**Hand-over after the visit: sorting grapple for mini excavators**

The customer supplies attachments to builders of 2.5 to 4 tonne excavators, who sell them with their own machines. They want a hydraulic sorting grapple with endless rotation, for logs, brush, posts and rubble. They expect 150 a year.

**Handling**
- Working load 500 kg; mass with hoses at most 200 kg.
- At most 1,200 mm from the top to the lowest point, in any jaw position.
- Tips open to at least 800 mm. The jaws must also hold a single 150 mm post, and soil must fall out.
- Closing moment, both jaws together: at least 3.6 kN m anywhere in 85 degrees of jaw travel. Full closing in 1.5 s.
- Turning both ways with at least 1,500 N m, at 15 rpm or more.
- Drivers nudge logs sideways: allow 3 kN on any one tip.

**What it meets**
- CW05 hook coupler: seats 200 mm apart on a 30 degree slope, hook radius 20, 180 mm clear between the hook plates.
- Some builders use other couplers. The customer's heads for these bolt on with ten M12 on a 144 mm circle, centred by two 12 mm dowels 96 mm apart, and must fit without opening the oil lines.
- Two double-acting oil circuits of 25 l/min each: 200 bar for the jaws, 250 bar for turning. G3/8 ports on the grapple, half-inch ISO 7241-A couplings at the hose ends. There is no electric supply at the end of the arm.

**Conditions**
- Mud, rain and frost, greased by the driver. Small workshops must be able to replace worn joints.
- If the engine stops or a hose to the excavator bursts, the load must stay gripped.

**Money**
- Works cost 3,000 euros at this volume, and no more than 8,000 euros for special tooling.

# The design

**One cylinder for two jaws**

The closing moment has to hold over the whole travel, so the worst position sizes the cylinder. The height limit decides how it lies. An upright cylinder with 150 mm of stroke is about 420 mm long when shut, while my jaw pivots hang only 170 to 200 mm under the deck. Standing it up would add some 250 mm to a grapple that already measures about 1,050 mm with its tips at their lowest. So it lies across the body.

A cylinder for each jaw would need a second load-holding valve and something to keep the jaws in step. At 3,000 euros I prefer one cylinder and two plain links. The cylinder's base sits on the left jaw's pivot pin, and its rod pushes a pin above the right pivot, on a lever of 113 mm. From there the links pull two short pins below the left pivot, on 104 mm. Extending closes the jaws, so the full piston area does the gripping.

With a 70 mm bore, 200 bar gives 20 × 3,848 = 77 kN. The rod's lever about the right pivot is about 101 mm fully open, peaks at 113, and falls to 62 mm when shut. The moment there is 77 × 0.0617 = 4.75 kN m. A 63 mm bore would give 3.84, of which friction takes about 0.6, and miss. An 80 mm bore would take 754 cm³ at 25 l/min, or 1.8 s, and miss the closing time; 70 mm takes 1.4 s. The stroke of 150 mm swings both jaws through 87 degrees, and its ends are their stops.

The links are bent for a reason. With the jaws shut, the line between a link's eyes passes 49 mm from the right pivot's centre. The tube there takes 27.5, and a straight link 62 mm deep would need another 31. The bend costs stress: if the left jaw alone meets something, each link pulls about 49 kN, 37 mm off the middle of a 62 × 12 section, which gives some 300 MPa. Wear plate yields only at about 1,200 MPa.

A double pilot-operated check valve lies on the barrel, joined to it by steel pipes. It keeps the grip when a hose to the excavator bursts, and needs no electricity.

**Tines**

Soil must fall out, so the jaws are rows of plates: four on the left at 116 mm pitch, three on the right at 141. They pass each other with at least 18 mm between faces, which lets the jaws close on a thin post.

The worst in-plane case is one right tip on a stump at the peak moment: 8.7 kN m / 0.48 m = 18.1 kN. Where the blade is 59 mm wide, this acts on a lever of about 185 mm: 3.35 kN m on 8,700 mm³, or some 385 MPa. S355 would yield, so the tines are 450 HB wear plate, 15 mm thick. The sideways nudge gives 3 kN × 345 mm on 83 × 15² / 6 = 3,100 mm³, about 330 MPa beside the last cross bar. Plates of 20 mm would be stiffer, but add a third to tines of about 5 kg each, some 11 kg in all, and I have no such mass to spare.

Cast jaws would save welding, but their patterns would eat the tooling money. At 150 a year I laser cut the plates and turn the pins, eyes and housings. Cross bars of 35 mm run through the tines with fillet welds, and plug welds at their chamfered ends. Wear plate is welded with preheat. Pin holes are reamed in line after welding, because heat moves them.

The middle right tine hangs only on its two bars. If its tip alone took the full closing force, about 80 kN would fall on the lower bar, or some 590 MPa, and it would yield. So four plates of 8 mm, welded in after the bars, close these into a box on each side of the tine. Each side takes half the twist, 3.5 kN m: at most 83 MPa in the plates, while the bars bend at about 250. Below the plates the gaps stay open for the soil. A thicker upper bar would strike the side plates.

**Pivots that a small workshop can renew**

All pins are 35 mm, of 42CrMo4, in bronze bushes 40 mm long. If the right jaw alone meets something, 38.5 kN on a lever of up to 83 mm bends the drive pin: 3.2 kN m on 4,209 mm³, or 760 MPa. So the pins are tempered to a yield point of at least 1,000 MPa before their surface is hardened. Fatigue of pins, tines and bars under such loads has yet to be worked out. The rod eye's two bushes see 77,000 / (2 × 40 × 35) = 27.5 MPa. Each pin is held in its jaw by a flat on its head against a welded block, and has a puller thread under a screw. Shims take up the 2 mm a side that the welded jaws need to slip over their eyes. Exposed grease nipples stand in steel rings.

**Turning, and oil for the jaws through the same shaft**

Endless rotation means that the jaw oil must cross a turning joint. A worm-driven slewing ring would hold its position well, but still needs a separate swivel in its middle. A balanced vane motor drives directly, and its shaft can carry all four oil lines. The shaft stands still with the head, so the hoses never wind up; the housing turns with the grapple.

The cam ring runs from 75 to 85 mm radius and is 55 mm high. It displaces 2π × (85² − 75²) × 55 = 553 cm³ a turn, or 2,200 N m at 250 bar. I allow about 320 for friction and rate it at 1,850. At 20 rpm it takes 11 l/min, plus an estimated 6 to 7 of leakage.

Ten vanes each stand on three springs, because the ports give a moving vane the same pressure at foot and tip. A spring works between 31.5 and 21.5 mm, and three push with 18 to 31 N. Blind ports opposite the fed ones balance the rotor between its end faces. The rotor floats on a spline, so the bearings alone guide the housing.

Those are two tapered roller bearings, back to back, 155 mm apart at their middles. The 3 kN nudge, on a tip at its lowest, puts 3 × 828 / 155 = 16 kN on the lower one. They are larger than that needs, because the shaft holds four 10.5 mm channels and an 80 mm seal journal. The 6 mm cross holes run at 15 m/s with 25 l/min, and at 20 when the opening jaws send 33 back. They are short, but I must work out the pressure loss, and widen them if it is too high.

The shaft, cam ring and rotor are 42CrMo4, hardened and ground where they run. Cover and base are C45. Twelve M12 screws hold the stack, and hardened dowels keep the cam ring round.

The coupler hooks are welded to a plate that bolts to the neck with the customer's ten M12 and two dowels. The hoses enter the side of the neck, so a head changes without opening a line. Two short hoses run from the rotator's base to the valve, bent no tighter than 55 mm. Standard DN10 hose wants 90, so this need is missed: I have to find a type that its maker allows at 55 mm and 200 bar, or a wider path that is checked against the neck's hoses over a full turn.

**Putting it together**

The rotator is stacked on its upturned shaft: upper bearing, cover, motor, base, then the lower bearing with a ring ground to set its play. It is bolted to the deck while the body is empty, with five bolts reached through holes in the belly plate and one past its edge. Cylinder, links and jaws follow, with shims and pins, and the head and hoses last. Pulling the pins frees the jaws again without touching the rotator.

**Against the hand-over note**

- Load 500 kg: the jaws hold it at an estimated 87 of 200 bar; to be tested.
- Mass: about 193 kg by my sum of the pieces with hoses, against 200. Not shown yet: weld beads and plate tolerances must fit in the other 7 kg, and have to be added up; to be weighed.
- Height: met, about 1,050 mm at the lowest tip, of 1,200 allowed.
- Opening: met, about 910 mm for the 800 asked. Post of 150 mm: I expect posts down to about 120 to hold; to be tested.
- Soil: met, with gaps of 101 and 126 mm within the jaws.
- Closing moment: met by calculation; to be tested. It is 4.75 kN m at its lowest before friction. Greased bronze at a friction of 0.1 costs about 0.27 in the cylinder's eyes and 0.28 in the bushes of links and jaws, and I allow 0.15 for the seals: 4.75 - 0.27 - 0.28 - 0.15 = 4.05, against 3.6. Closing time: met, 1.4 s of 1.5.
- Turning: met by calculation, 1,850 N m and 20 rpm against 1,500 and 15; leakage and friction to be tested.
- Sideways nudge: met at the tines for a single push, with 330 MPa at the worst against a yield point of about 1,200; welds and pivots to be calculated, then tested.
- Coupler, bolt circle, ports, couplings and oil supply: met, with seats 200 mm apart at 30 degrees, hook radius 20, 180 mm clear, ten M12 on 144 mm, dowels 96 mm apart, G3/8, half-inch ISO 7241-A, and sums at 25 l/min, 200 and 250 bar.
- Grip without supply: the valve traps the oil, but how long it holds isn't shown; leakage to be tested. The carrier's valve must drain both lines when centred, which I have to ask the customer.
- Worn joints: met, with catalogue bushes and pins that pull out.
- Mud, rain and frost, and greasing by the driver: to be tested.
- Works cost and special tooling: not costed; both need quotes before release, against 3,000 and 8,000 euros. One cylinder, laser-cut plate, turned parts and catalogue bearings serve it.

Some weak spots remain; the second must go. The rotator has no brake, only trapped oil, so a heavy load on a slope can creep. This stays open: I have to work out the creep from the leakage, and ask the customer whether he wants a brake. The manual must tell drivers to keep people clear of a raised load, and to set it down before they leave the seat. The cylinder has no overload relief, so the jaws are not for prying. Drivers will pry, so the check valve needs reliefs, set above 200 bar but below what barrel, pipes, links and jaws bear; the drive pin would yield at about 260. This need is missed. Reliefs across the two lines would not do, because the cap end gives up a third more oil than the rod end takes in. Where that oil goes, the setting and the size of the valve have to be worked out. The rotor has little to spare under its slots, and the vanes only 1.06 mm beside their spring pockets; I must calculate their stress at 250 bar, and will inspect both after hardening and after the first endurance run.

The model below has neither the reliefs nor a settled type or path for the two short hoses. Release waits for both, and for the open points above.

design.py (build123d, millimetres) builds the pieces and their assembly, and ends with product, the parts list, where each made piece names the folder of its shop programs. Its other words: bodies: what moves as one, the first standing still; joins: how the copies of a body hold; joints: a tree, each at 0 in the pose drawn; stops: copies that meet at the end of a range; loops: pins that close a linkage; followers: pushed along until they touch; springs: their two ends; cables: drawn only; order: each copy with the way it comes from, and how far; show: about six seconds of the product at work; stands: false if it is held, hung or bolted down; mounted: what a wall, door or bench holds; part_of: the larger machine; digs: goes into the ground; carries: the load of its use; yearly: how many are made in a year; spec: the ratings, loads, sizes and flows of such a product; drives: what moves each axis; tools: tool points with their payload. Part 1 of 3:

FILE: design.py
"""Hydraulic finger grapple with a vane rotator and a CW05 head."""

from math import acos, atan2, cos, degrees, dist, hypot, pi, radians, sin, sqrt, tan

from build123d import *


# ---------------------------------------------------------------- Axes, as (x, z)
DECK_Z = 640
LEFT_PIVOT = (-241, 471)
RIGHT_PIVOT = (241, 444)
LEFT_LEVER = (-53, -89)  # from the pivot to the link pins
RIGHT_LEVER = (-62, 94)  # from the pivot to the drive pin
LINK_PIN = (LEFT_PIVOT[0] + LEFT_LEVER[0], LEFT_PIVOT[1] + LEFT_LEVER[1])
DRIVE_PIN = (RIGHT_PIVOT[0] + RIGHT_LEVER[0], RIGHT_PIVOT[1] + RIGHT_LEVER[1])

# ---------------------------------------------------------------- Threads and edges
PITCH = {5: 0.8, 6: 1, 8: 1.25, 10: 1.5, 12: 1.75, 16: 2}
PORT_D, PORT_PITCH, PORT_CORE, PORT_DEPTH = 16.66, 1.337, 15.25, 14  # G3/8, ISO 1179
PORT_STUD = 12  # length of a fitting's thread in its port
NIPPLE_D, NIPPLE_PITCH = 8, 1  # DIN 71412
CARBIDE_POINT, HSS_POINT = 140, 118
EDGE = 1
WELD_GAP = 0.2  # the weld beads are not drawn

# ---------------------------------------------------------------- Head
HEAD_Z = 177  # from the deck
HEAD_W, HEAD_L, HEAD_T, HEAD_ROUND = 180, 176, 25, 4
HEAD_SEAT_W, HEAD_SEAT_DEPTH = 172, 1  # faced after welding
CHEEK_T = 25
CHEEK_GAP = 6  # the cheeks are relieved on the inside, to clear the turning cover by this much
HOOK_SEAT, HOOK_R, NOTCH_R = (20, 112), 20, 19  # CW05 coupler
SEAT_SPACING, SEAT_SLOPE = 200, 30  # CW05 coupler
CHEEK_HOOK = [(HEAD_L / 2, 0, 3), (HEAD_L / 2, 167, 58), (8, 167, 40), (-27, 146, 14), (-12, 123, 12)]
CHEEK_BACK = [(7, 77, 25), (-60, 70, 10), (-137, 26, 1)]
CHEEK_NOSE = [(-189, 29, 10), (-239, -17, 4), (-231, -30, 3), (-198, -10, 3), (-176, -29, 3), (-187, -43, 5), (-190, -81, 12)]
HEAD_BOLTS, HEAD_PCD, HEAD_BOLT_START, HEAD_BOLT_HOLE, HEAD_BOLT_TAP = 10, 144, 90, 13.5, 17
HEAD_BOLT_L, HEAD_WASHER = 40, (13, 19.5, 2)
HEAD_DOWEL_D, HEAD_DOWEL_L, HEAD_DOWEL_X, HEAD_DOWEL_DEPTH = 12, 30, 48, 16
HEAD_DOWEL_PLAY = 0.1

# ---------------------------------------------------------------- Rotator, heights from the deck
HOUSING_D = 222
BASE_H, RING_H, COVER_H = 37, 55, 40
COVER_Z = BASE_H + RING_H
HOUSING_H = COVER_Z + COVER_H
NECK_D, NECK_FOOT, NECK_TOP = 170, 138.5, HEAD_Z + HEAD_SEAT_DEPTH
NECK_RIM, NECK_GAP = 1.5, 1  # the whole rim under the flats, for the wiper's lip, and the gap over the cover's collar
COLLAR_D, COLLAR_TOP = 155, NECK_FOOT - NECK_GAP  # takes the upper bearing and the wiper
WIPER_BORE, WIPER_OUT, WIPER_FREE = 150, 168, 7.5
FACET_R = 83.5
SIDE_FLAT_R, SIDE_FLAT_ANGLE = 80.5, 217
PORT_Z, PORT_ANGLES = 156, (36, 72, 108, 144)  # close, turn left, turn right, open
GAUGE_PLUGS = ((54, "close"), (90, "left"), (126, "open"))  # its angle, and the line that it taps
GAUGE_Z = 147.5  # the middle plug is level with the others, to pass under a head bolt
GAUGE_D, GAUGE_PITCH, GAUGE_STUD, GAUGE_DEPTH, GAUGE_BORE = 10, 1, 8, 10, 5  # ISO 9974
OUTLET_Z, OUTLET_FACE, OUTLET_SPOT = 20, 110, 26
TIE_PCD, TIE_HOLE, TIE_COUNTERBORE, TIE_SINK, TIE_L, TIE_TAP = 198, 13, 19, 13, 100, 21
TOP_TIES = (15, 45, 135, 165, 195, 225, 315, 345)
BOTTOM_TIES = (75, 105, 255, 285)
JACK_R, JACK_D, JACK_TAP = 101, 10, 15
LOWER_JOURNAL, UPPER_JOURNAL, JOURNAL_FIT = 70, 80, 0.03  # f7 for the rotary seals, hardened and ground
JOURNAL_PLAY = 0.25  # in the bores: the bearings guide the shaft, and the seals bridge this gap
UPPER_BEARING = (90, 125, 23)  # 32918: bore, outside, width
LOWER_BEARING = (65, 100, 27)  # 33013
CUP_SHOULDER = 6  # wall of a cup at its thick edge
BEARING_FIT = 0.03  # interference of the pressed rings
CONE_SEAT, UPPER_CUP_SEAT, LOWER_CUP_SEAT = UPPER_BEARING[0] + BEARING_FIT, UPPER_BEARING[1] - BEARING_FIT, LOWER_BEARING[1] - BEARING_FIT
LOWER_CONE_SEAT = LOWER_BEARING[0] - 0.02  # this cone slides on, and the nut clamps it
GREASE_ANGLE, GREASE_Z, GREASE_FACE, GREASE_RECESS, GREASE_TAP, GREASE_BORE = 210, 119, 99, 20, 7, 5
SHOULDER_D, SHOULDER_R, STEP_R = 102, 1.5, 2.5  # behind the upper cone, its fillet, and the fillet at the end of the upper journal
LOWER_BEARING_TOP = -16
UPPER_CAGE, LOWER_CAGE = (96, 113, 4), (72, 90, 5)  # DIN 5418 room for each cage past its cup's thick edge: inside, outside, depth
SETTING_RING = (65.3, LOWER_CAGE[0], 1.5)  # bore, outside, thickness; ground to suit, so that the clamped bearings have no play
SHAFT_NUT = (65, 2, 85, 12)  # KM13: thread, pitch, outside, height
LOCK_WASHER, LOCK_TAB = (79, 92, 1.5), (7.8, 2.5)  # MB13: face, outside, thickness; width and depth of its inner tab
TAB_SLOT_W, TAB_SLOT_DEPTH = 8, 3.5
SHAFT_END = -58
SPIGOT_D, SPIGOT_L = 136, 59
OIL_GROOVE_W, OIL_GROOVE_DEPTH = 5, 5.5
OIL_GROOVES = {"left": COVER_Z + 10.5, "right": 26, "close": 13, "open": 0}
LINES = dict(zip(("close", "left", "right", "open"), PORT_ANGLES))
JOURNALS = {line: UPPER_JOURNAL if line == "left" else LOWER_JOURNAL for line in LINES}
GLIDE_W, GLIDE_DEPTH, GLIDE_OFFSET = 3.2, 3.75, 6.5  # rotary seal groove, and its distance from an oil groove
GLIDE_CORD, GLIDE_SQUEEZE = 2.62, 0.5  # the O-ring behind a rotary seal
COVER_GLIDES = (OIL_GROOVES["left"] + GLIDE_OFFSET, OIL_GROOVES["left"] - GLIDE_OFFSET)
BASE_LINES = ("right", "close", "open")
BASE_GLIDES = (OIL_GROOVES["right"] + GLIDE_OFFSET, *[OIL_GROOVES[line] - GLIDE_OFFSET for line in BASE_LINES])
CHANNELS = dict(zip(LINES, (18, 66, 114, 162)))
CHANNEL_R, CROSS_D = 20, 6  # the three channels to the base run right through the shaft, with a plug at each end
CROSS_SINK = 7.5  # the seals pass over these countersunk mouths
CHANNEL_THREAD, CHANNEL_PITCH, CHANNEL_PLUG_L, CHANNEL_PLUG_SINK, CHANNEL_TAP = 12, 1.5, 10, 0.2, 13  # DIN 906
FACE_RING, FACE_GROOVE_W, FACE_GROOVE_DEPTH = (175, 2.5), 3.4, 1.9  # O-ring bore and cord
KIDNEY_R, KIDNEY_W, KIDNEY_DEPTH, KIDNEY_SPAN, KIDNEY_ANGLE = 78, 10, 4, 48, 45
# Each kidney has a foot port on the same line, so a vane that is rising or sinking has the same pressure at foot and tip
FOOT_PORT_R, FOOT_PORT_W, FOOT_PORT_DEPTH, FOOT_PORT_SPAN = 54.5, 4, 3, 42
# Opposite each fed port lies a blind one in the other face, so the oil presses alike on both faces of the rotor, and it floats
ARC_PORT_ANGLES = (KIDNEY_ANGLE, 180 - KIDNEY_ANGLE, 180 + KIDNEY_ANGLE, 360 - KIDNEY_ANGLE)
FEED_ANGLE, FEED_HOLE, FOOT_HOLE = 32, 7, 3.5
FEED_SLOPES = {"left": 13, "right": 16}  # the drill passes 5 or more clear of the bore's far edge
# Hardened dowels hold the cam ring round against the oil. They mirror about the cam's axes, so the ring is right either way up
RING_DOWELS = (30, 150, 210, 330)
RING_DOWEL_D, RING_DOWEL_L, RING_DOWEL_DEPTH, RING_DOWEL_PLAY = 12, 24, 13, 0.08  # ISO 8734; the play takes the ring's warp in hardening
RING_DOWEL_M6, RING_DOWEL_SEAT = 0.012, RING_DOWEL_D - 0.02  # the pin's oversize, and the reamed hole that it is pressed into
DECK_BOLTS, DECK_PCD, DECK_BOLT_HOLE, DECK_BOLT_TAP = 6, 173, 17, 24
CAP_D, CAP_T, CAP_SCREWS, CAP_START, CAP_PCD = SPIGOT_D - 1, 5, 6, 30, 122
CAP_SCREW, CAP_SCREW_L, CAP_HOLE, CAP_SINK, CAP_TAP = 5, 12, 5.5, 11.2, 9  # ISO 10642
CAP_RING = (104, 2.5)
# Grease goes in under the lower bearing and rises through it. A valve lets it out above the bearing, with what weeps past the lowest seal
LOWER_GREASE_ANGLE, LOWER_GREASE_Z = 15, -51
RELIEF_D, RELIEF_L, RELIEF_ANGLE, RELIEF_Z, VENT_D, VENT_TOP = 6, 4, 330, -34, 4, -5

# Vane motor
CAM_MINOR, CAM_MAJOR = 75, 85
# Each lobe is three ground bores, which keep within 0.1 of a true dwell over the 36 degrees where a vane seals
LOBE_BORES = ((0, 71), (-12, 68), (12, 68))  # where each touches the major radius, and its own radius
VANES, VANE_T, VANE_H, VANE_CROWN, VANE_PLAY = 10, 8, 21, 12, 0.08
VANE_NOTCH_D = 5  # half-round notches across the foot let oil from the loaded flank under a sealing vane
SIDE_PLAY = 0.02  # ring, rotor and vanes are ground to height as a set
ROTOR_GAP, SLOT_ROOT_R, SLOT_ROOT_D = 0.3, 56.5, 9
ROTOR_H = RING_H - 2 * SIDE_PLAY
SPRINGS, SPRING_D, SPRING_WIRE, SPRING_COILS, SPRING_FREE = 3, 5.4, 0.6, 27, 45
SPRING_HOLE, SPRING_DEPTH, SPRING_CORNER, SPRING_SPACING, SPRING_SEAT = 5.8, 19, 0.5, 18, 51.5
# The rotor floats on an involute spline with stub teeth
SPLINE_MODULE, SPLINE_TEETH, SPLINE_ANGLE, SPLINE_PLAY = 1.5, 50, 20, 0.12
SPLINE_D = SPLINE_MODULE * SPLINE_TEETH
SPLINE_ROOT, SPLINE_TIP, HUB_MINOR, HUB_MAJOR = SPLINE_D - 2.5 * SPLINE_MODULE, 77, 72.2, 78
SPLINE_START, SPLINE_END, RUN_OUT_D, RUN_OUT_END = BASE_H + 1, 74, 71, 80
HUB_L, HUB_BORE = 31, 81

# ---------------------------------------------------------------- Body, heights from the deck
BODY_W, SIDE_T = 244, 12
BODY_IN = BODY_W / 2 - SIDE_T
DECK_L, DECK_T, DECK_LIP = 224, 24, 14  # faced from 25 mm plate after welding
DECK_CORNER, DECK_ROUND, DECK_BEVEL = 5, 10, 6
DECK_HOLE_D, DECK_HOLE_AT = 9, (89, -101)
LEFT_EAR_R, RIGHT_EAR_R = 45, 48
BELLY_Z = -292
SIDE_BOTTOM = [(-133, -197, 28), (-81, BELLY_Z, 5), (133, BELLY_Z, 10)]
SIDE_TOP = [(154, -137, 20), (107, -DECK_LIP, 0), (-DECK_L / 2, -DECK_LIP, 0)]
BELLY_X, BELLY_T, ACCESS_D = (-70, 128), 8, 32
BADGE_D, BADGE_T, BADGE_AT = 96, 4, (7, -128)
LABEL, LABEL_Z, LABEL_RIVETS, RIVET_D = (108, 80, 1), -90, (98, 70), 3

# ---------------------------------------------------------------- Pins, bushes and eyes
PIN_BORE, PIN_PLAY = 35, 0.08
PIN_D = PIN_BORE - PIN_PLAY
PIN_HEAD_D, PIN_HEAD_H, PIN_FLAT = 50, 8, 20
PIN_UNDERCUT = 1  # radius of the groove under the head
PIN_THREAD, PIN_PITCH, PIN_RELIEF, PIN_END = 30, 1.5, 3, 14
PIN_NUT_D, PIN_NUT_H = 44, 10.7
PULLER_D, PULLER_TAP = 12, 19  # thread for a slide hammer
CLIP_D, CLIP_T, CLIP_W, CLIP_END = 33, 1.5, 1.6, 5  # DIN 471
BUSH_D, BUSH_L, BUSH_FIT = 41, 40, 0.05  # ISO 4379, s6 in H7
EYE_D, EYE_BORE = 55, 40
SIDE_GAP = 2  # between a welded jaw and each face that it slips over
SHIM_D, SHIM_T, SHIM_PLAY = 45, SIDE_GAP, 0.25  # DIN 988, chosen from 0.5 to 3.5 thick to suit the gap
GUARD_D, GUARD_BORE, GUARD_TOP = 27, 20, 42
BASE_GUARD_ANGLE, LINK_GUARD_ANGLES = 100, (125, 55)
TUBE_NIPPLE_Y, SLEEVE_NIPPLE_Y = -43, 96

# ---------------------------------------------------------------- Jaws, from their pivots
TINE_T, BAR_D, BAR_CHAMFER = 15, 35, 5
LEFT_PITCH, RIGHT_PITCH = 116, 141
LEFT_OUT, RIGHT_OUT = 1.5 * LEFT_PITCH + TINE_T / 2, RIGHT_PITCH + TINE_T / 2
LEFT_INNER = LEFT_PITCH / 2 + TINE_T / 2
LEFT_TOP_R, RIGHT_TOP_R = 47, 45
LEFT_TINE = [(-26, -130, 30), (-150, -167, 230), (-246, -296, 215), (-233, -LEFT_PIVOT[1], 10), (-254, -LEFT_PIVOT[1], 11), (-312, -329, 280),
             (-245, -164, 245)]
RIGHT_TINE = [(-31, -38, 30), (69, -61, 270), (245, -218, 220), (166, -RIGHT_PIVOT[1], 9), (193, -RIGHT_PIVOT[1], 20), (264, -348, 280),
              (257, -109, 280)]
MIDDLE_START, MIDDLE_TOP_R, MIDDLE_HEEL_R = 45, 38, 15
LEFT_BARS = [(-117, -96), (-188, -165)]
RIGHT_BARS = [(77, -18), (151, -83)]
# Plates close the right bars into a box, within the bars' own depth; their corners are cut to clear the bars' fillets
BOX_T, BOX_SNIP = 8, 8
BOX_W = dist(*RIGHT_BARS) - 2 * sqrt((BAR_D / 2) ** 2 - (BAR_D / 2 - BOX_T) ** 2)
BOX_L = RIGHT_PITCH - TINE_T
LINK_BOSS_D, BOSS_D, PIVOT_BOSS_L, PIVOT_BOSS_TAPER = 50, 60, 12, 4
STOP_W, STOP_T, STOP_GAP, MOON_H = 50, 12, 0.5, 22

# ---------------------------------------------------------------- Timing links, from their left eyes
LINK_L = dist(LINK_PIN, DRIVE_PIN)
LINK_ANGLE = degrees(atan2(DRIVE_PIN[1] - LINK_PIN[1], DRIVE_PIN[0] - LINK_PIN[0]))
LINK_Y, LINK_T, LINK_EYE_L = 87, 12, BUSH_L
LINK_OUTLINE = [(-16, -16, 0), (-16, -40, 14), (70, -54, 150), (160, -40, 300), (400, 12, 120), (LINK_L - 22, -22, 0), (LINK_L, 0, 0),
                (LINK_L + 2, 35, 0), (LINK_L - 90, 72, 90), (140, 18, 300), (10, 28, 0)]
BOSS_START = LINK_Y + LINK_EYE_L / 2 + SHIM_T + SHIM_PLAY

# ---------------------------------------------------------------- Cylinder, lengths from the base eye
CYLINDER_L = dist(LEFT_PIVOT, DRIVE_PIN)
CYLINDER_ANGLE = degrees(atan2(DRIVE_PIN[1] - LEFT_PIVOT[1], DRIVE_PIN[0] - LEFT_PIVOT[0]))
BARREL_D, ROD_D = 85, 35
BORE_D = 70
CLOSED_L, STROKE = 423, 150
DRAWN_OUT = CYLINDER_L - CLOSED_L
BASE_EYE_L, ROD_EYE_L = LEFT_PITCH - TINE_T - 2 * SIDE_GAP, 2 * LINK_Y - LINK_EYE_L - 2
END_NECK_D, END_FLANGE, BARREL_START, END_FACE = 44, 32, 46, 54
WELD_ROOT_D, WELD_BEVEL = 72, 4  # a 60 degree V through the barrel's wall, backed by the cap's spigot
BARREL_END, GLAND_FACE = 306, 316
GLAND_THREAD, GLAND_PITCH, GLAND_THREAD_L, GLAND_RELIEF = 75, 1.5, 16, 4
PISTON_START, PISTON_L, PISTON_D, PISTON_BORE = 72, 40, 69.6, 25
ROD_SHOULDER = PISTON_START + PISTON_L
GLAND_NOSE, GLAND_NOSE_D, GLAND_NOSE_L = ROD_SHOULDER + STROKE, 52, 7
ROD_THREAD, ROD_PITCH, ROD_RELIEF, PISTON_NUT_H = 24, 2, 4, 24
ROD_START, NUT_RECESS_D = PISTON_START - PISTON_NUT_H - 2, 46  # the rod's end stops on the floor of this recess
FIT_PLAY = 0.08
# Seal grooves as (middle, width, floor diameter)
PISTON_SEAL, PISTON_CORD, PISTON_SQUEEZE = (92, 4.2, 59), 3.53, 0.7  # groove section of ISO 7425-1
PISTON_GUIDES = [(80, 9.7, 67), (104, 9.7, 67)]
PISTON_RING, PISTON_RING_GROOVE = (21, 2.5), (98, 3.3, 21.2)
GLAND_RING, GLAND_RING_GROOVE, BACK_UP_T = (65, 3), (276, 5.4, 65.4), 1.4  # the back-up ring lies on the O-ring's air side
SCARF_ANGLE, SCARF_GAP = 30, 0.2  # the back-up ring's cut
ROD_GUIDE, ROD_SEAL = (276, 20, 38), (297, 7, 43)
ROD_WIPER, WIPER_RIM_D, WIPER_LIP = (311.5, 5, 43), 40.5, 3.5  # ISO 6195 A: the lip stands out through an open rim
SPANNER_D, SPANNER_PCD, SPANNER_DEPTH = 6, 60, 6
CYLINDER_PORTS = ((63, 23), (265, 60))  # place along the barrel, lean to the rear
PORT_BOSS_D, PORT_BOSS_TOP, PORT_BORE = 26, 55, 8
VALVE_START, VALVE_L, VALVE_W, VALVE_INLETS = 112, 72, 30, (130, 170)
VALVE_ROLLS = (49, 8)  # of the elbows at the inlets, from along the barrel toward up

# ---------------------------------------------------------------- Hoses and fittings
HOSE_D, SLEEVE_D, FERRULE_D, FERRULE_L, FITTING_BORE, PIPE_D = 17, 47, 21, 32, 8, 12
HEX, HOSE_THREAD, HOSE_PITCH = 22, 18, 1.5  # 24 degree cone 12L, ISO 8434-1
ELBOW_START, ELBOW_R, ELBOW_LEG = 30, 13, 8
ELBOW_ROLLS = (195, 180, 0, -15)  # at the neck's ports; the outer two droop into the sleeves
BANJO_D, BANJO_H, BANJO_REACH, BANJO_RISE = 31, 22, 54, 19  # the height takes in both sealing washers
BANJO_WASHER = (17, 21, 1.5)  # DIN 7603 A
UNION_L, SOCKET_L, PLUG_L, CRIMP_L = 108, 132, 84, 15

UP = (Align.CENTER, Align.CENTER, Align.MIN)
DOWN = (Align.CENTER, Align.CENTER, Align.MAX)


# ================================================================ Sketch and feature helpers
def polar(radius, angle, centre=(0, 0)):
    return centre[0] + radius * cos(radians(angle)), centre[1] + radius * sin(radians(angle))


def heading(a, b):
    return degrees(atan2(b[1] - a[1], b[0] - a[0]))


def ear(before, centre, radius, after, side=1):
    """The corner whose fillet is this circle, between two neighbours. side 1: the outline turns left round it."""
    first = heading(centre, before) + side * degrees(acos(radius / dist(centre, before[:2])))
    last = heading(centre, after) - side * degrees(acos(radius / dist(centre, after[:2])))
    half = side * (side * (last - first) % 360) / 2
    return *polar(radius / cos(radians(half)), first + half, centre), radius


def outline(corners):
    """A face through corners (x, y, fillet radius)."""
    with BuildSketch() as sketch:
        with BuildLine():
            FilletPolyline(*[c[:2] for c in corners], radius=[c[2] for c in corners], close=True)
        make_face()
    face = sketch.sketch.face()
    return face if face.normal_at().Z > 0 else -face


def section(points):
    """Half a section through corners (diameter, z) or (diameter, z, fillet radius), to revolve about Z."""
    with BuildSketch(Plane.XZ) as sketch:
        with BuildLine():
            Polyline(*[(d / 2, z) for d, z, *_ in points], close=True)
        make_face()
        for d, z, radius in [corner for corner in points if len(corner) == 3]:
            fillet(sketch.vertices().sort_by_distance((d / 2, z, 0))[0], radius)
    return sketch.sketch


def band(inner, outer, z0, z1):
    return section([(inner, z0), (outer, z0), (outer, z1), (inner, z1)])


def outside(d, z0, z1, edge=EDGE):
    """A turned diameter with both edges chamfered."""
    return [(d - 2 * edge, z0), (d, z0 + edge), (d, z1 - edge), (d - 2 * edge, z1)]


def inside(d, z0, z1, edge=EDGE):
    """A bore with both mouths chamfered."""
    return [(d + 2 * edge, z0), (d, z0 + edge), (d, z1 - edge), (d + 2 * edge, z1)]


def solid(profile):
    return section([(0, profile[0][1]), *profile, (0, profile[-1][1])])


def hollow(profile, bore):
    return section([*profile, *bore[::-1]])


def groove(size, d):
    middle, width, floor = size
    return band(min(floor, d), max(floor, d), middle - width / 2, middle + width / 2)


def core_size(d, pitch):
    return PORT_CORE if d == PORT_D else round(d - pitch - 0.001, 1)


def core_depth(depth, pitch):
    return depth + 2 * pitch


def drilled(d, depth, point=CARBIDE_POINT):
    """A blind hole with its drill point, down from the current locations."""
    tip = depth + d / 2 / tan(radians(point / 2))
    add(Solid.revolve(solid([(d, 1), (d, -depth), (0.01, -tip)]).face(), 360, Axis.Z), mode=Mode.SUBTRACT)


def tapped(d, depth, pitch=None):
    pitch = pitch or PITCH[d]
    Cylinder(d / 2, depth, align=DOWN, mode=Mode.SUBTRACT)
    drilled(core_size(d, pitch), core_depth(depth, pitch))


def facing(at, way):
    """A place on a face whose holes run along way."""
    return Plane(origin=at, z_dir=-Vector(way)).location


def radial(radius, angle, z):
    """A place on a round face; its Z points outward and its X along the face, anticlockwise."""
    return Plane(origin=(*polar(radius, angle), z), x_dir=(*polar(1, angle + 90), 0), z_dir=(*polar(1, angle), 0)).location


def on_circle(pcd, angles, z, way=-1):
    return Locations(*[facing((*polar(pcd / 2, a), z), (0, 0, way)) for a in angles])


def spaced(count, start=0):
    return [start + 360 * k / count for k in range(count)]


def drillings(holes):
    """Oil drillings (mouth, end, diameter)."""
    for mouth, end, d in holes:
        with Locations(facing(mouth, Vector(end) - Vector(mouth))):
            drilled(d, dist(mouth, end), HSS_POINT)


def cope(radius, z):
    """A saddle for a tube that lies along Y at height z."""
    with Locations((0, 0, z)):
        Cylinder(radius + WELD_GAP, 4 * radius, rotation=(90, 0, 0), mode=Mode.SUBTRACT)


def hexagon(across, z0, z1, mode=Mode.ADD):
    with BuildSketch(Plane.XY.offset(z0)) as sketch:
        RegularPolygon(across / 2, 6, major_radius=False)
    extrude(sketch.sketch, z1 - z0, mode=mode)


def hex_head(across, z0, z1):
    """A hexagon with chamfered corners."""
    with BuildPart() as head:
        hexagon(across, z0, z1)
        revolve(solid([(across - 0.6, z0), (1.2 * across, z0 + 0.08 * across), (1.2 * across, z1 - 0.08 * across), (across - 0.6, z1)]),
                mode=Mode.INTERSECT)
    return head.part


# ================================================================ Head
def cheek_outline():
    notch = polar(SEAT_SPACING, 180 + SEAT_SLOPE, HOOK_SEAT)
    return outline([*CHEEK_HOOK, ear(CHEEK_HOOK[-1], HOOK_SEAT, HOOK_R, CHEEK_BACK[0], -1),
                    *CHEEK_BACK, ear(CHEEK_BACK[-1], notch, NOTCH_R, CHEEK_NOSE[0], -1), *CHEEK_NOSE])


CHEEK_RELIEF_R, CHEEK_RELIEF_Z = HOUSING_D / 2 + CHEEK_GAP, HOUSING_H + CHEEK_GAP - HEAD_Z
CHEEK_AXES = {"left": HEAD_W / 2 + CHEEK_T, "right": -HEAD_W / 2}  # where the rotator's axis lies, across the plate


def cheek(side):
    with BuildPart() as p:
        extrude(cheek_outline(), CHEEK_T)
        with Locations(facing((0, CHEEK_RELIEF_Z, CHEEK_AXES[side]), (0, -1, 0))):
            Cylinder(CHEEK_RELIEF_R, COVER_H, align=DOWN, mode=Mode.SUBTRACT)
    return p.part


def make_left_cheek():
    return cheek("left")


def make_right_cheek():
    return cheek("right")


def make_head_plate():
    with BuildPart() as p:
        Box(HEAD_W, HEAD_L, HEAD_T, align=UP)
        fillet(p.edges().filter_by(Axis.X).group_by(Axis.Z)[-1], HEAD_ROUND)
        Box(HEAD_SEAT_W, HEAD_L, HEAD_SEAT_DEPTH, align=UP, mode=Mode.SUBTRACT)
        with PolarLocations(HEAD_PCD / 2, HEAD_BOLTS, HEAD_BOLT_START):
            Hole(HEAD_BOLT_HOLE / 2)
        with on_circle(2 * HEAD_DOWEL_X, (0, 180), HEAD_SEAT_DEPTH, 1):
            drilled(HEAD_DOWEL_D + HEAD_DOWEL_PLAY, HEAD_DOWEL_DEPTH)
    return p.part


# ================================================================ Rotator
UPPER_SEAT_Z = COLLAR_TOP - UPPER_BEARING[2]
LOWER_SEAT_Z = LOWER_BEARING_TOP - LOWER_BEARING[2]
SETTING_Z = LOWER_BEARING_TOP + SETTING_RING[2]
LOWER_D, UPPER_D = LOWER_JOURNAL - JOURNAL_FIT, UPPER_JOURNAL - JOURNAL_FIT
SHAFT_RELIEF = (LOWER_SEAT_Z + 2.5, 4, SHAFT_NUT[0] - 3)  # under the cone, so that the whole nut is on the thread
TAB_SLOT_END = LOWER_SEAT_Z + 1
# From the nut up to the neck. A cone of 20 degrees leads the seals onto each journal
SHAFT_FOOT = [(SHAFT_NUT[0] - 3, SHAFT_END), (SHAFT_NUT[0], SHAFT_END + 1.5), (SHAFT_NUT[0], SHAFT_RELIEF[0]), (LOWER_CONE_SEAT, SHAFT_RELIEF[0]),
              (LOWER_CONE_SEAT, SETTING_Z), (LOWER_D - 1.8, SETTING_Z), (LOWER_D, SETTING_Z + 2.5), (LOWER_D, SPLINE_START),
              (SPLINE_TIP, SPLINE_START + 3)]
SHAFT_WAIST = [(SPLINE_TIP, SPLINE_END - 6), (RUN_OUT_D, SPLINE_END), (RUN_OUT_D, RUN_OUT_END), (UPPER_D, COVER_Z + 0.5)]
SHAFT_HEAD = [(UPPER_D, UPPER_SEAT_Z + 1.5, STEP_R), (UPPER_BEARING[0] - 2, UPPER_SEAT_Z + 1.5), (CONE_SEAT, UPPER_SEAT_Z + 3),
              (CONE_SEAT, COLLAR_TOP, SHOULDER_R), (SHOULDER_D, COLLAR_TOP), (SHOULDER_D, NECK_FOOT)]
SHAFT_NECK = [*outside(NECK_D, NECK_FOOT, NECK_TOP, 0.5)[:2], *outside(NECK_D, NECK_FOOT, NECK_TOP)[2:]]
NECK_FLATS = [(FACET_R, a) for a in sorted([*PORT_ANGLES, *[g[0] for g in GAUGE_PLUGS]])] + [(SIDE_FLAT_R, SIDE_FLAT_ANGLE)]
FLATS_H = NECK_TOP - NECK_FOOT - NECK_RIM


def spline_flanks(inner, outer, play):
    """Both flanks of each tooth between two diameters, anticlockwise, as three points of their involutes. The first tooth lies on +X."""
    pressure = radians(SPLINE_ANGLE)

    def half_angle(d):
        roll = acos(SPLINE_D * cos(pressure) / d)
        return degrees((pi * SPLINE_MODULE / 2 - play) / SPLINE_D + tan(pressure) - pressure - tan(roll) + roll)

    sizes = (inner, (inner + outer) / 2, outer)
    return [[polar(d / 2, a + side * half_angle(d)) for d in sizes[::-side]] for a in spaced(SPLINE_TEETH) for side in (-1, 1)]


def spline(inner, outer, play=0):
    flanks = spline_flanks(inner, outer, play)
    with BuildSketch() as sketch:
        with BuildLine():
            for flank, following in zip(flanks, flanks[1:] + flanks[:1]):
                ThreePointArc(*flank)
                Line(flank[-1], following[0])
        make_face()
    return sketch.sketch


def cross_holes():
    """From each ring groove to its channel."""
    return [(*[(*polar(r, a), OIL_GROOVES[line]) for r in (JOURNALS[line] / 2, CHANNEL_R)], CROSS_D) for line, a in CHANNELS.items()]


def neck_drillings():
    """From each port and each gauge plug to a channel."""
    ports = [((*polar(FACET_R, a), PORT_Z), (*polar(CHANNEL_R, CHANNELS[line]), PORT_Z), CROSS_D) for line, a in LINES.items()]
    gauges = [((*polar(FACET_R, a), GAUGE_Z), (*polar(CHANNEL_R, CHANNELS[line]), GAUGE_Z), GAUGE_BORE) for a, line in GAUGE_PLUGS]
    return ports + gauges


CHANNEL_D = core_size(CHANNEL_THREAD, CHANNEL_PITCH)
BLIND_CHANNEL_L = NECK_TOP - OIL_GROOVES["left"] + CROSS_D / 2 + 1  # the channel to the cover ends just past its cross hole
THROUGH_CHANNELS = [CHANNELS[line] for line in BASE_LINES]


def make_rotator_shaft():
    with BuildPart() as p:
        revolve(solid(SHAFT_FOOT + SHAFT_WAIST + SHAFT_HEAD + SHAFT_NECK))
        revolve(groove(SHAFT_RELIEF, SHAFT_NUT[0] + 1), mode=Mode.SUBTRACT)
        with BuildSketch(Plane.XY.offset(SPLINE_START)):
            Circle(HUB_BORE / 2)
            add(spline(SPLINE_ROOT, HUB_MAJOR, SPLINE_PLAY), mode=Mode.SUBTRACT)
        extrude(amount=SPLINE_END - SPLINE_START, mode=Mode.SUBTRACT)
        with BuildSketch(Plane(radial(SHAFT_NUT[0] / 2 - TAB_SLOT_DEPTH, 0, SHAFT_END))):
            SlotCenterToCenter(2 * (TAB_SLOT_END - SHAFT_END), TAB_SLOT_W, rotation=90)
        extrude(amount=2 * TAB_SLOT_DEPTH, mode=Mode.SUBTRACT)
        with Locations(*[radial(r, a, NECK_TOP) for r, a in NECK_FLATS]):
            Box(NECK_D / 2, 2 * FLATS_H, 10, align=UP, mode=Mode.SUBTRACT)
        with on_circle(HEAD_PCD, spaced(HEAD_BOLTS, HEAD_BOLT_START), NECK_TOP):
            tapped(12, HEAD_BOLT_TAP)
        with on_circle(2 * HEAD_DOWEL_X, (0, 180), NECK_TOP):
            drilled(HEAD_DOWEL_D, HEAD_DOWEL_DEPTH)
        with on_circle(2 * CHANNEL_R, CHANNELS.values(), NECK_TOP):
            tapped(CHANNEL_THREAD, CHANNEL_TAP, CHANNEL_PITCH)
            drilled(CHANNEL_D, BLIND_CHANNEL_L)
        with on_circle(2 * CHANNEL_R, THROUGH_CHANNELS, SHAFT_END, 1):
            tapped(CHANNEL_THREAD, CHANNEL_TAP, CHANNEL_PITCH)
            Hole(CHANNEL_D / 2)
        with Locations(*[radial(FACET_R, a, PORT_Z) for a in PORT_ANGLES]):
            tapped(PORT_D, PORT_DEPTH, PORT_PITCH)
        with Locations(*[radial(FACET_R, a, GAUGE_Z) for a, _ in GAUGE_PLUGS]):
            tapped(GAUGE_D, GAUGE_DEPTH, GAUGE_PITCH)
        drillings(neck_drillings() + cross_holes())
        with Locations(*[radial(JOURNALS[line] / 2, a, OIL_GROOVES[line]) for line, a in CHANNELS.items()]):
            Cone(0, CROSS_SINK / 2, CROSS_SINK / 2, align=DOWN, mode=Mode.SUBTRACT)
    return p.part


def ring_groove_r(ring):
    return (ring[0] + ring[1]) / 2


def face_groove(radius, z):
    revolve(band(2 * radius - FACE_GROOVE_W, 2 * radius + FACE_GROOVE_W, z - FACE_GROOVE_DEPTH, z + FACE_GROOVE_DEPTH), mode=Mode.SUBTRACT)


# Height of the port face, the way into its plate, and the side of the lobes that its line feeds
PORT_FACES = {"left": (COVER_Z, 1, -1), "right": (BASE_H, -1, 1)}
# The arc ports of a face: radius, width, depth, span, and the hole that goes down to their feed
ARC_PORTS = {"kidney": (KIDNEY_R, KIDNEY_W, KIDNEY_DEPTH, KIDNEY_SPAN, FEED_HOLE),
             "foot": (FOOT_PORT_R, FOOT_PORT_W, FOOT_PORT_DEPTH, FOOT_PORT_SPAN, FOOT_HOLE)}


def groove_r(line):
    """Of the middle of a line's oil groove."""
    return (JOURNALS[line] + OIL_GROOVE_DEPTH) / 2


def swivel_grooves(lines, glides):
    journal = JOURNALS[lines[0]]
    return ([(OIL_GROOVES[line], OIL_GROOVE_W, journal + 2 * OIL_GROOVE_DEPTH) for line in lines]
            + [(z, GLIDE_W, journal + 2 * GLIDE_DEPTH) for z in glides])


def feed_depth(line, radius):
    """Depth under the port face of a drilling that slants through the middle of the oil groove."""
    return abs(OIL_GROOVES[line] - PORT_FACES[line][0]) + (radius - groove_r(line)) * tan(radians(FEED_SLOPES[line]))


def feed_drillings(line):
    """From the oil groove, past each foot port, to under its kidney port."""
    z, way, hand = PORT_FACES[line]
    return [(*[(*polar(r, a), z + way * feed_depth(line, r)) for r in (JOURNALS[line] / 2, KIDNEY_R)], CROSS_D) for a in spaced(2, hand * FEED_ANGLE)]


def riser_depth(line, radius, d):
    """Of a hole that goes down from a port to meet its feed."""
    return round(feed_depth(line, radius) + d - CROSS_D / 2)


def port_face(line):
    """The face toward the rotor: four kidney ports and four foot ports, feeds to two of each, the O-ring groove and four dowel holes."""
    z, way, hand = PORT_FACES[line]
    for radius, width, depth, span, hole in ARC_PORTS.values():
        with BuildSketch(Plane.XY.offset(z)) as ports:
            for a in ARC_PORT_ANGLES:
                with BuildLine(mode=Mode.PRIVATE):
                    arc = CenterArc((0, 0), radius, a - span / 2, span)
                SlotArc(arc, width)
        extrude(ports.sketch, depth, both=True, mode=Mode.SUBTRACT)
        with on_circle(2 * radius, spaced(2, hand * FEED_ANGLE), z, way):
            drilled(hole, riser_depth(line, radius, hole))
    drillings(feed_drillings(line))
    face_groove(ring_groove_r(FACE_RING), z)
    with on_circle(TIE_PCD, RING_DOWELS, z, way):
        drilled(RING_DOWEL_SEAT, RING_DOWEL_DEPTH)


def tie_holes(angles, z, way):
    with on_circle(TIE_PCD, angles, z, way):
        CounterBoreHole(TIE_HOLE / 2, TIE_COUNTERBORE / 2, TIE_SINK, COVER_H)


COVER_HOLE, BASE_HOLE = UPPER_JOURNAL + JOURNAL_PLAY, LOWER_JOURNAL + JOURNAL_PLAY
UPPER_LEDGE, LOWER_LEDGE = UPPER_CAGE[1], LOWER_CAGE[1]
COVER_PROFILE = [*outside(HOUSING_D, COVER_Z, HOUSING_H), (COLLAR_D, HOUSING_H), *outside(COLLAR_D, HOUSING_H, COLLAR_TOP, 0.5)[2:]]
COVER_BORE = [*inside(COVER_HOLE, COVER_Z, UPPER_SEAT_Z - 1, 0.5), (UPPER_LEDGE, UPPER_SEAT_Z - 1), (UPPER_LEDGE, UPPER_SEAT_Z),
              (UPPER_CUP_SEAT, UPPER_SEAT_Z), *inside(UPPER_CUP_SEAT, UPPER_SEAT_Z, COLLAR_TOP)[2:]]
COVER_GROOVES = swivel_grooves(["left"], COVER_GLIDES)
GREASE_POINT = radial(GREASE_FACE, GREASE_ANGLE, GREASE_Z)
# The grease comes out under the upper bearing
GREASE_WAY = ((*polar(GREASE_FACE, GREASE_ANGLE), GREASE_Z), (*polar(UPPER_LEDGE / 2 - 3, GREASE_ANGLE), UPPER_SEAT_Z - 1.5), GREASE_BORE)


def make_rotator_cover():
    with BuildPart() as p:
        revolve(hollow(COVER_PROFILE, COVER_BORE))
        revolve(band(*UPPER_CAGE[:2], UPPER_SEAT_Z - UPPER_CAGE[2], UPPER_SEAT_Z), mode=Mode.SUBTRACT)
        for size in COVER_GROOVES:
            revolve(groove(size, UPPER_JOURNAL), mode=Mode.SUBTRACT)
        port_face("left")
        tie_holes(TOP_TIES, HOUSING_H, -1)
        with on_circle(TIE_PCD, BOTTOM_TIES, COVER_Z, 1):
            tapped(12, TIE_TAP + 3)
        with on_circle(2 * JACK_R, (90, 270), HOUSING_H):
            tapped(JACK_D, JACK_TAP)
        with Locations(GREASE_POINT):
            Cylinder(GREASE_RECESS / 2, HOUSING_D / 2 - GREASE_FACE, align=UP, mode=Mode.SUBTRACT)
            tapped(NIPPLE_D, GREASE_TAP, NIPPLE_PITCH)
        drillings([GREASE_WAY])
    return p.part


BASE_PROFILE = [*outside(SPIGOT_D, -SPIGOT_L, 0)[:2], (SPIGOT_D, 0), *outside(HOUSING_D, 0, BASE_H)]
CAGE_Z = LOWER_BEARING_TOP + LOWER_CAGE[2]
BASE_BORE = [*inside(LOWER_CUP_SEAT, -SPIGOT_L, LOWER_BEARING_TOP, 0.5)[:2], (LOWER_CUP_SEAT, LOWER_BEARING_TOP), (LOWER_LEDGE, LOWER_BEARING_TOP),
             (LOWER_LEDGE, CAGE_Z), *inside(BASE_HOLE, CAGE_Z, BASE_H, 0.5)]
BASE_GROOVES = swivel_grooves(BASE_LINES, BASE_GLIDES)
OUTLETS = {"open": 270, "close": 90}
CAP_ANGLES = spaced(CAP_SCREWS, CAP_START)
LOWER_GREASE_POINT, RELIEF_POINT = radial(SPIGOT_D / 2, LOWER_GREASE_ANGLE, LOWER_GREASE_Z), radial(SPIGOT_D / 2, RELIEF_ANGLE, RELIEF_Z)


def outlet_drillings():
    return [((*polar(OUTLET_FACE, a), OUTLET_Z + 3 * (line == "open")), (*polar(groove_r(line), a), OIL_GROOVES[line]), CROSS_D)
            for line, a in OUTLETS.items()]


def grease_drillings():
    """From the nipple to under the lower bearing; and from above it to the relief valve, down a hole that one of the cap's screws closes."""
    vent = polar(CAP_PCD / 2, RELIEF_ANGLE)
    return [(*[(*polar(d / 2, LOWER_GREASE_ANGLE), LOWER_GREASE_Z) for d in (SPIGOT_D, LOWER_BEARING[1] - 1)], GREASE_BORE),
            ((*vent, CAP_TAP - SPIGOT_L), (*vent, VENT_TOP + 1), VENT_D),
            ((*polar(LOWER_LEDGE / 2, RELIEF_ANGLE), LOWER_BEARING_TOP), (*vent, VENT_TOP), GREASE_BORE)]


def make_rotator_base():
    with BuildPart() as p:
        revolve(hollow(BASE_PROFILE, BASE_BORE))
        for size in BASE_GROOVES:
            revolve(groove(size, LOWER_JOURNAL), mode=Mode.SUBTRACT)
        port_face("right")
        tie_holes(BOTTOM_TIES, 0, 1)
        with on_circle(TIE_PCD, TOP_TIES, BASE_H):
            tapped(12, TIE_TAP)
        with on_circle(DECK_PCD, spaced(DECK_BOLTS), 0, 1):
            tapped(16, DECK_BOLT_TAP)
        with on_circle(CAP_PCD, CAP_ANGLES, -SPIGOT_L, 1):
            tapped(CAP_SCREW, CAP_TAP)
        face_groove(ring_groove_r(CAP_RING), -SPIGOT_L)
        with Locations(*[radial(OUTLET_FACE, a, OUTLET_Z) for a in OUTLETS.values()]):
            Cylinder(OUTLET_SPOT / 2, 3, align=UP, mode=Mode.SUBTRACT)
            tapped(PORT_D, PORT_DEPTH, PORT_PITCH)
        with Locations(LOWER_GREASE_POINT):
            tapped(NIPPLE_D, GREASE_TAP, NIPPLE_PITCH)
        with Locations(RELIEF_POINT):
            tapped(RELIEF_D, RELIEF_L + 2)
        drillings(outlet_drillings() + grease_drillings())
    return p.part


CAM_BORES = [*[(polar(CAM_MAJOR - radius, lobe + angle), radius) for lobe in spaced(2) for angle, radius in LOBE_BORES], ((0, 0), CAM_MINOR)]


def cam_track(stock=0):
    """A round bore with two lobes, on +X and -X."""
    with BuildSketch() as sketch:
        for centre, radius in CAM_BORES:
            with Locations(centre):
                Circle(radius - stock)
    return sketch.sketch


def vane_foot(angle):
    """Radius of the foot of the vane at this angle, with its crown on the cam track."""
    def reach(centre, radius):
        along, aside = polar(hypot(*centre), heading((0, 0), centre) - angle)
        return along + sqrt((radius - VANE_CROWN) ** 2 - aside**2)

    return max(reach(*bore) for bore in CAM_BORES) + VANE_CROWN - VANE_H


def make_cam_ring():
    with BuildPart() as p:
        revolve(solid(outside(HOUSING_D, 0, RING_H)))
        extrude(cam_track(), RING_H, dir=(0, 0, 1), mode=Mode.SUBTRACT)
        with on_circle(TIE_PCD, TOP_TIES + BOTTOM_TIES, RING_H):
            Hole(TIE_HOLE / 2)
        with on_circle(TIE_PCD, RING_DOWELS, RING_H):
            Hole((RING_DOWEL_D + RING_DOWEL_PLAY) / 2)
    return p.part


ROTOR_D = 2 * (CAM_MINOR - ROTOR_GAP)
ROTOR_BORE = [*inside(HUB_MINOR, 0, HUB_L)[:3], (HUB_BORE, HUB_L + 3), *inside(HUB_BORE, 0, ROTOR_H, 0.5)[2:]]
VANE_ANGLES = spaced(VANES)
SPRING_PLACES = [(k - (SPRINGS - 1) / 2) * SPRING_SPACING for k in range(SPRINGS)]
SEAT_DRILL_R = SPRING_SEAT + (SPRING_HOLE - SPRING_D) / 2 / tan(radians(HSS_POINT / 2))  # a spring stands on the drill's cone

def make_rotor():
    """Each slot ends in a drilled root, with a seat for each spring."""
    with BuildPart() as p:
        revolve(hollow([(ROTOR_D, 0), (ROTOR_D, ROTOR_H)], ROTOR_BORE))
        with BuildSketch():
            with PolarLocations(SLOT_ROOT_R, VANES):
                Rectangle(CAM_MINOR, VANE_T, align=(Align.MIN, Align.CENTER))
                Circle(SLOT_ROOT_D / 2)
            add(spline(SPLINE_ROOT, HUB_MAJOR))
        extrude(amount=ROTOR_H, mode=Mode.SUBTRACT)
        with Locations(*[radial(SLOT_ROOT_R, a, ROTOR_H / 2 + z) for a in VANE_ANGLES for z in SPRING_PLACES]):
            drilled(SPRING_HOLE, SLOT_ROOT_R - SEAT_DRILL_R, HSS_POINT)
    return p.part


def make_vane():
    """Foot on z = 0, length along Y."""
    with BuildPart() as p:
        with BuildSketch(Plane.XZ) as sketch:
            Rectangle(VANE_T - VANE_PLAY, VANE_H + 1, align=(Align.CENTER, Align.MIN))
            with Locations((0, VANE_H - VANE_CROWN)):
                Circle(VANE_CROWN, mode=Mode.INTERSECT)
            chamfer(sketch.vertices().group_by(Axis.Y)[0], EDGE)
        extrude(amount=ROTOR_H / 2, both=True)
        with Locations(*[(0, y) for y in SPRING_PLACES]):
            Cylinder(SPRING_HOLE / 2, SPRING_DEPTH, align=UP, mode=Mode.SUBTRACT)
        fillet(p.edges().filter_by(GeomType.CIRCLE).filter_by_position(Axis.Z, SPRING_DEPTH - 0.1, SPRING_DEPTH + 0.1), SPRING_CORNER)
        with GridLocations(0, SPRING_SPACING, 1, SPRINGS - 1):
            Cylinder(VANE_NOTCH_D / 2, VANE_T, rotation=(0, 90, 0), mode=Mode.SUBTRACT)
    return p.part


def spring_length(angle):
    return vane_foot(angle) - SPRING_SEAT + SPRING_DEPTH


def vane_spring(angle):
    with BuildPart() as p:
        revolve(band(SPRING_D - 2 * SPRING_WIRE, SPRING_D, 0, spring_length(angle)))
    return p.part


SPRING_ANGLES = {"out": VANE_ANGLES[0], "mid": VANE_ANGLES[1], "in": VANE_ANGLES[2]}


def make_vane_spring_out():
    return vane_spring(SPRING_ANGLES["out"])


def make_vane_spring_mid():
    return vane_spring(SPRING_ANGLES["mid"])


def make_vane_spring_in():
    return vane_spring(SPRING_ANGLES["in"])


def make_setting_ring():
    bore, d, thickness = SETTING_RING
    with BuildPart() as p:
        revolve(band(bore, d, 0, thickness))
    return p.part


def make_bottom_cap():
    with BuildPart() as p:
        Cylinder(CAP_D / 2, CAP_T, align=UP)
        with on_circle(CAP_PCD, CAP_ANGLES, 0, 1):
            CounterSinkHole(CAP_HOLE / 2, CAP_SINK / 2, counter_sink_angle=90)
    return p.part


# ================================================================ Body
DECK_BORE = SPIGOT_D + 0.2


def deck_outline():
    with BuildSketch() as sketch:
        Rectangle(DECK_L, BODY_W)
        chamfer(sketch.vertices(), DECK_CORNER)
    return sketch.sketch


def make_deck():
    """Underside on z = 0; its ends are rounded and its sides bevelled, and the side plates stand in its two rebates."""
    with BuildPart() as p:
        extrude(deck_outline(), DECK_T)
        with BuildSketch(Plane.XZ) as front:
            Rectangle(DECK_L, DECK_T, align=(Align.CENTER, Align.MIN))
            fillet(front.vertices().group_by(Axis.Y)[-1], DECK_ROUND)
        extrude(amount=BODY_W, both=True, mode=Mode.INTERSECT)
        with BuildSketch(Plane.YZ) as end:
            Rectangle(BODY_W, DECK_T, align=(Align.CENTER, Align.MIN))
            chamfer(end.vertices().group_by(Axis.Y)[-1], DECK_BEVEL)
        extrude(amount=DECK_L, both=True, mode=Mode.INTERSECT)
        with GridLocations(0, BODY_W, 1, 2):
            Box(DECK_L, 2 * SIDE_T, DECK_T - DECK_LIP, align=UP, mode=Mode.SUBTRACT)
        Hole(DECK_BORE / 2)
        with PolarLocations(DECK_PCD / 2, DECK_BOLTS):
            Hole(DECK_BOLT_HOLE / 2)
        with Locations(DECK_HOLE_AT):
            Hole(DECK_HOLE_D / 2)
    return p.part


def side_outline():
    left, right = [(x, z - DECK_Z) for x, z in (LEFT_PIVOT, RIGHT_PIVOT)]
    with BuildSketch() as sketch:
        add(outline([ear(SIDE_TOP[-1], left, LEFT_EAR_R, SIDE_BOTTOM[0]), *SIDE_BOTTOM, ear(SIDE_BOTTOM[-1], right, RIGHT_EAR_R, SIDE_TOP[0]),
                     *SIDE_TOP]))
        with Locations(left, right):
            Circle(EYE_D / 2 + WELD_GAP, mode=Mode.SUBTRACT)
    return sketch.sketch


def make_front_plate():
    with BuildPart() as p:
        extrude(side_outline(), SIDE_T)
    return p.part


RIVET_PLACES = [(x * LABEL_RIVETS[0] / 2, y * LABEL_RIVETS[1] / 2) for x in (-1, 1) for y in (-1, 1)]


def make_rear_plate():
    with BuildPart() as p:
        extrude(side_outline(), SIDE_T)
        with Locations((0, LABEL_Z)), Locations(*RIVET_PLACES):
            Hole(RIVET_D / 2)
    return p.part


def make_belly_plate():
    """Its holes drain the body and let a key reach the deck bolts."""
    with BuildPart() as p:
        with Locations((sum(BELLY_X) / 2, 0)):
            Box(BELLY_X[1] - BELLY_X[0], 2 * BODY_IN, BELLY_T, align=UP)
        with Locations(*[polar(DECK_PCD / 2, a) for a in spaced(DECK_BOLTS) if a != 180]):
            Hole(ACCESS_D / 2)
    return p.part


def make_badge():
    with BuildPart() as p:
        Cylinder(BADGE_D / 2, BADGE_T, align=UP)
    return p.part


def make_data_plate():
    with BuildPart() as p:
        with BuildSketch():
            RectangleRounded(LABEL[0], LABEL[1], 2)
            with Locations(*RIVET_PLACES):
                Circle(RIVET_D / 2 + 0.2, mode=Mode.SUBTRACT)
        extrude(amount=LABEL[2])
    return p.part


SLEEVE_START = LEFT_INNER + SIDE_GAP
SLEEVE_L = LEFT_OUT - TINE_T - SHIM_T - SHIM_PLAY - SLEEVE_START
TUBE_L = 2 * (RIGHT_OUT - TINE_T - SHIM_T - SHIM_PLAY)


def eye(length, nipple, seats):
    """A tube with a bush seat right through, or one from each end, and a tapped hole for a grease nipple on +X."""
    with BuildPart() as p:
        revolve(hollow(outside(EYE_D, 0, length), inside(BUSH_D, 0, length)))
        if sum(seats) < length:
            revolve(band(EYE_BORE, BUSH_D + 1, seats[0], length - seats[1]))
        with Locations(radial(EYE_D / 2, 0, nipple)):
            Cylinder(NIPPLE_D / 2, EYE_D / 4, align=DOWN, mode=Mode.SUBTRACT)
    return p.part


# Length, place of the nipple, depths of the seats
EYES = {"pivot_sleeve": (SLEEVE_L, SLEEVE_NIPPLE_Y - SLEEVE_START, (SLEEVE_L,)),
        "pivot_tube": (TUBE_L, TUBE_L / 2 + TUBE_NIPPLE_Y, (BUSH_L, BUSH_L)),
        "link_eye": (LINK_EYE_L, LINK_EYE_L / 2, (BUSH_L,)),
        "base_eye": (BASE_EYE_L, BASE_EYE_L / 2, (BUSH_L, BUSH_L)),
        "rod_eye": (ROD_EYE_L, ROD_EYE_L / 2, (BUSH_L, BUSH_L))}


def make_pivot_sleeve():
    return eye(*EYES["pivot_sleeve"])


def make_pivot_tube():
    return eye(*EYES["pivot_tube"])


def make_link_eye():
    return eye(*EYES["link_eye"])


def make_base_eye():
    return eye(*EYES["base_eye"])


def make_rod_eye():
    return eye(*EYES["rod_eye"])


def saddle_foot(radius, d):
    """Height over a tube's axis at which a round piece of diameter d meets it."""
    return sqrt((radius + WELD_GAP) ** 2 - (d / 2 - 0.5) ** 2)


GUARD_FOOT = round(saddle_foot(EYE_D / 2, GUARD_D), 1)


def make_nipple_guard():
    with BuildPart() as p:
        revolve(hollow([(GUARD_D, GUARD_FOOT), *outside(GUARD_D, GUARD_FOOT, GUARD_TOP, 0.5)[2:]],
                       [(GUARD_BORE, GUARD_FOOT), (GUARD_BORE, GUARD_TOP)]))
        cope(EYE_D / 2, 0)
    return p.part


# ================================================================ Jaws
def tine(shape, bars, pins):
    with BuildPart() as p:
        extrude(shape, TINE_T)
        with Locations(*bars):
            Hole(BAR_D / 2 + WELD_GAP)
        for pin in pins:
            with Locations(pin):
                Hole(PIN_BORE / 2)
    return p.part


def make_left_tine():
    return tine(outline([ear(LEFT_TINE[0], (0, 0), LEFT_TOP_R, LEFT_TINE[-1]), *LEFT_TINE[::-1]]), LEFT_BARS, [(0, 0), LEFT_LEVER])


def right_outline():
    return outline([ear(RIGHT_TINE[-1], RIGHT_LEVER, RIGHT_TOP_R, RIGHT_TINE[0]), *RIGHT_TINE])


def make_right_tine():
    return tine(right_outline(), RIGHT_BARS, [(0, 0), RIGHT_LEVER])


def make_middle_tine():
    """The outer tines' blade without their lever."""
    with BuildSketch() as blade:
        add(right_outline())
        split(bisect_by=Plane.YZ.offset(MIDDLE_START))
        fillet(blade.vertices().group_by(Axis.X)[0].sort_by(Axis.Y)[-1], MIDDLE_TOP_R)
        fillet(blade.vertices().group_by(Axis.X)[0].sort_by(Axis.Y)[0], MIDDLE_HEEL_R)
    return tine(blade.sketch, RIGHT_BARS, [])


def cross_bar(length):
    """Its chamfers take the plug welds in the outer tines."""
    with BuildPart() as p:
        revolve(solid(outside(BAR_D, 0, length, BAR_CHAMFER)))
    return p.part


def make_left_bar():
    return cross_bar(2 * LEFT_OUT)


def make_right_bar():
    return cross_bar(2 * RIGHT_OUT)


def make_box_plate():
    """Width along X, from bar to bar; length along Z, from tine to tine."""
    with BuildPart() as p:
        Box(BOX_W, BOX_T, BOX_L, align=UP)
        chamfer(p.edges().filter_by(Axis.Y), BOX_SNIP)
    return p.part


BOSSES = {"link_boss": (LINK_BOSS_D, LEFT_OUT - TINE_T - BOSS_START), "drive_boss": (BOSS_D, RIGHT_OUT - TINE_T - BOSS_START),
          "pivot_boss": (BOSS_D, PIVOT_BOSS_L, PIVOT_BOSS_TAPER)}


def boss(d, length, taper=EDGE):
    with BuildPart() as p:
        revolve(hollow(outside(d, 0, length)[:2] + outside(d, 0, length, taper)[2:], inside(PIN_BORE, 0, length)))
    return p.part


def make_link_boss():
    return boss(*BOSSES["link_boss"])


def make_drive_boss():
    return boss(*BOSSES["drive_boss"])


def make_pivot_boss():
    return boss(*BOSSES["pivot_boss"])


# Stop blocks lie against the flats of the pin heads; their origin is the pin's axis
STOP_START = PIN_FLAT + STOP_GAP


def make_half_moon():
    with BuildPart() as p:
        with BuildSketch():
            with BuildLine():
                arc = ThreePointArc((STOP_START, -STOP_W / 2), (STOP_START + MOON_H, 0), (STOP_START, STOP_W / 2))
                Line(arc @ 1, arc @ 0)
            make_face()
        extrude(amount=STOP_T)
    return p.part


def make_left_stop():
    with BuildPart() as p:
        with BuildSketch(), Locations((hypot(*LEFT_LEVER) / 2, 0)):
            RectangleRounded(hypot(*LEFT_LEVER) - 2 * STOP_START, STOP_W, 2)
        extrude(amount=STOP_T)
    return p.part


def make_right_stop():
    """Runs from the drive pin's head to the pivot boss."""
    lever = hypot(*RIGHT_LEVER)
    with BuildPart() as p:
        with BuildSketch() as sketch:
            with Locations((STOP_START, 0)):
                Rectangle(lever - STOP_START - PIN_FLAT, STOP_W, align=(Align.MIN, Align.CENTER))
            with Locations((lever, 0)):
                Circle(BOSS_D / 2 + WELD_GAP, mode=Mode.SUBTRACT)
            fillet(sketch.vertices().group_by(Axis.X)[0], 2)
        extrude(amount=STOP_T)
    return p.part


def make_link_plate():
    with BuildPart() as p:
        with BuildSketch():
            add(outline(LINK_OUTLINE))
            with Locations((0, 0), (LINK_L, 0)):
                Circle(EYE_D / 2 + WELD_GAP, mode=Mode.SUBTRACT)
        extrude(amount=LINK_T)
    return p.part


# ================================================================ Pins: z = 0 under the head, the shank toward -Z
GRIPS = {"left_pivot_pin": 2 * LEFT_OUT, "right_pivot_pin": 2 * (RIGHT_OUT + PIVOT_BOSS_L), "drive_pin": 2 * RIGHT_OUT,
         "link_pin": LEFT_PITCH + TINE_T + SHIM_T}
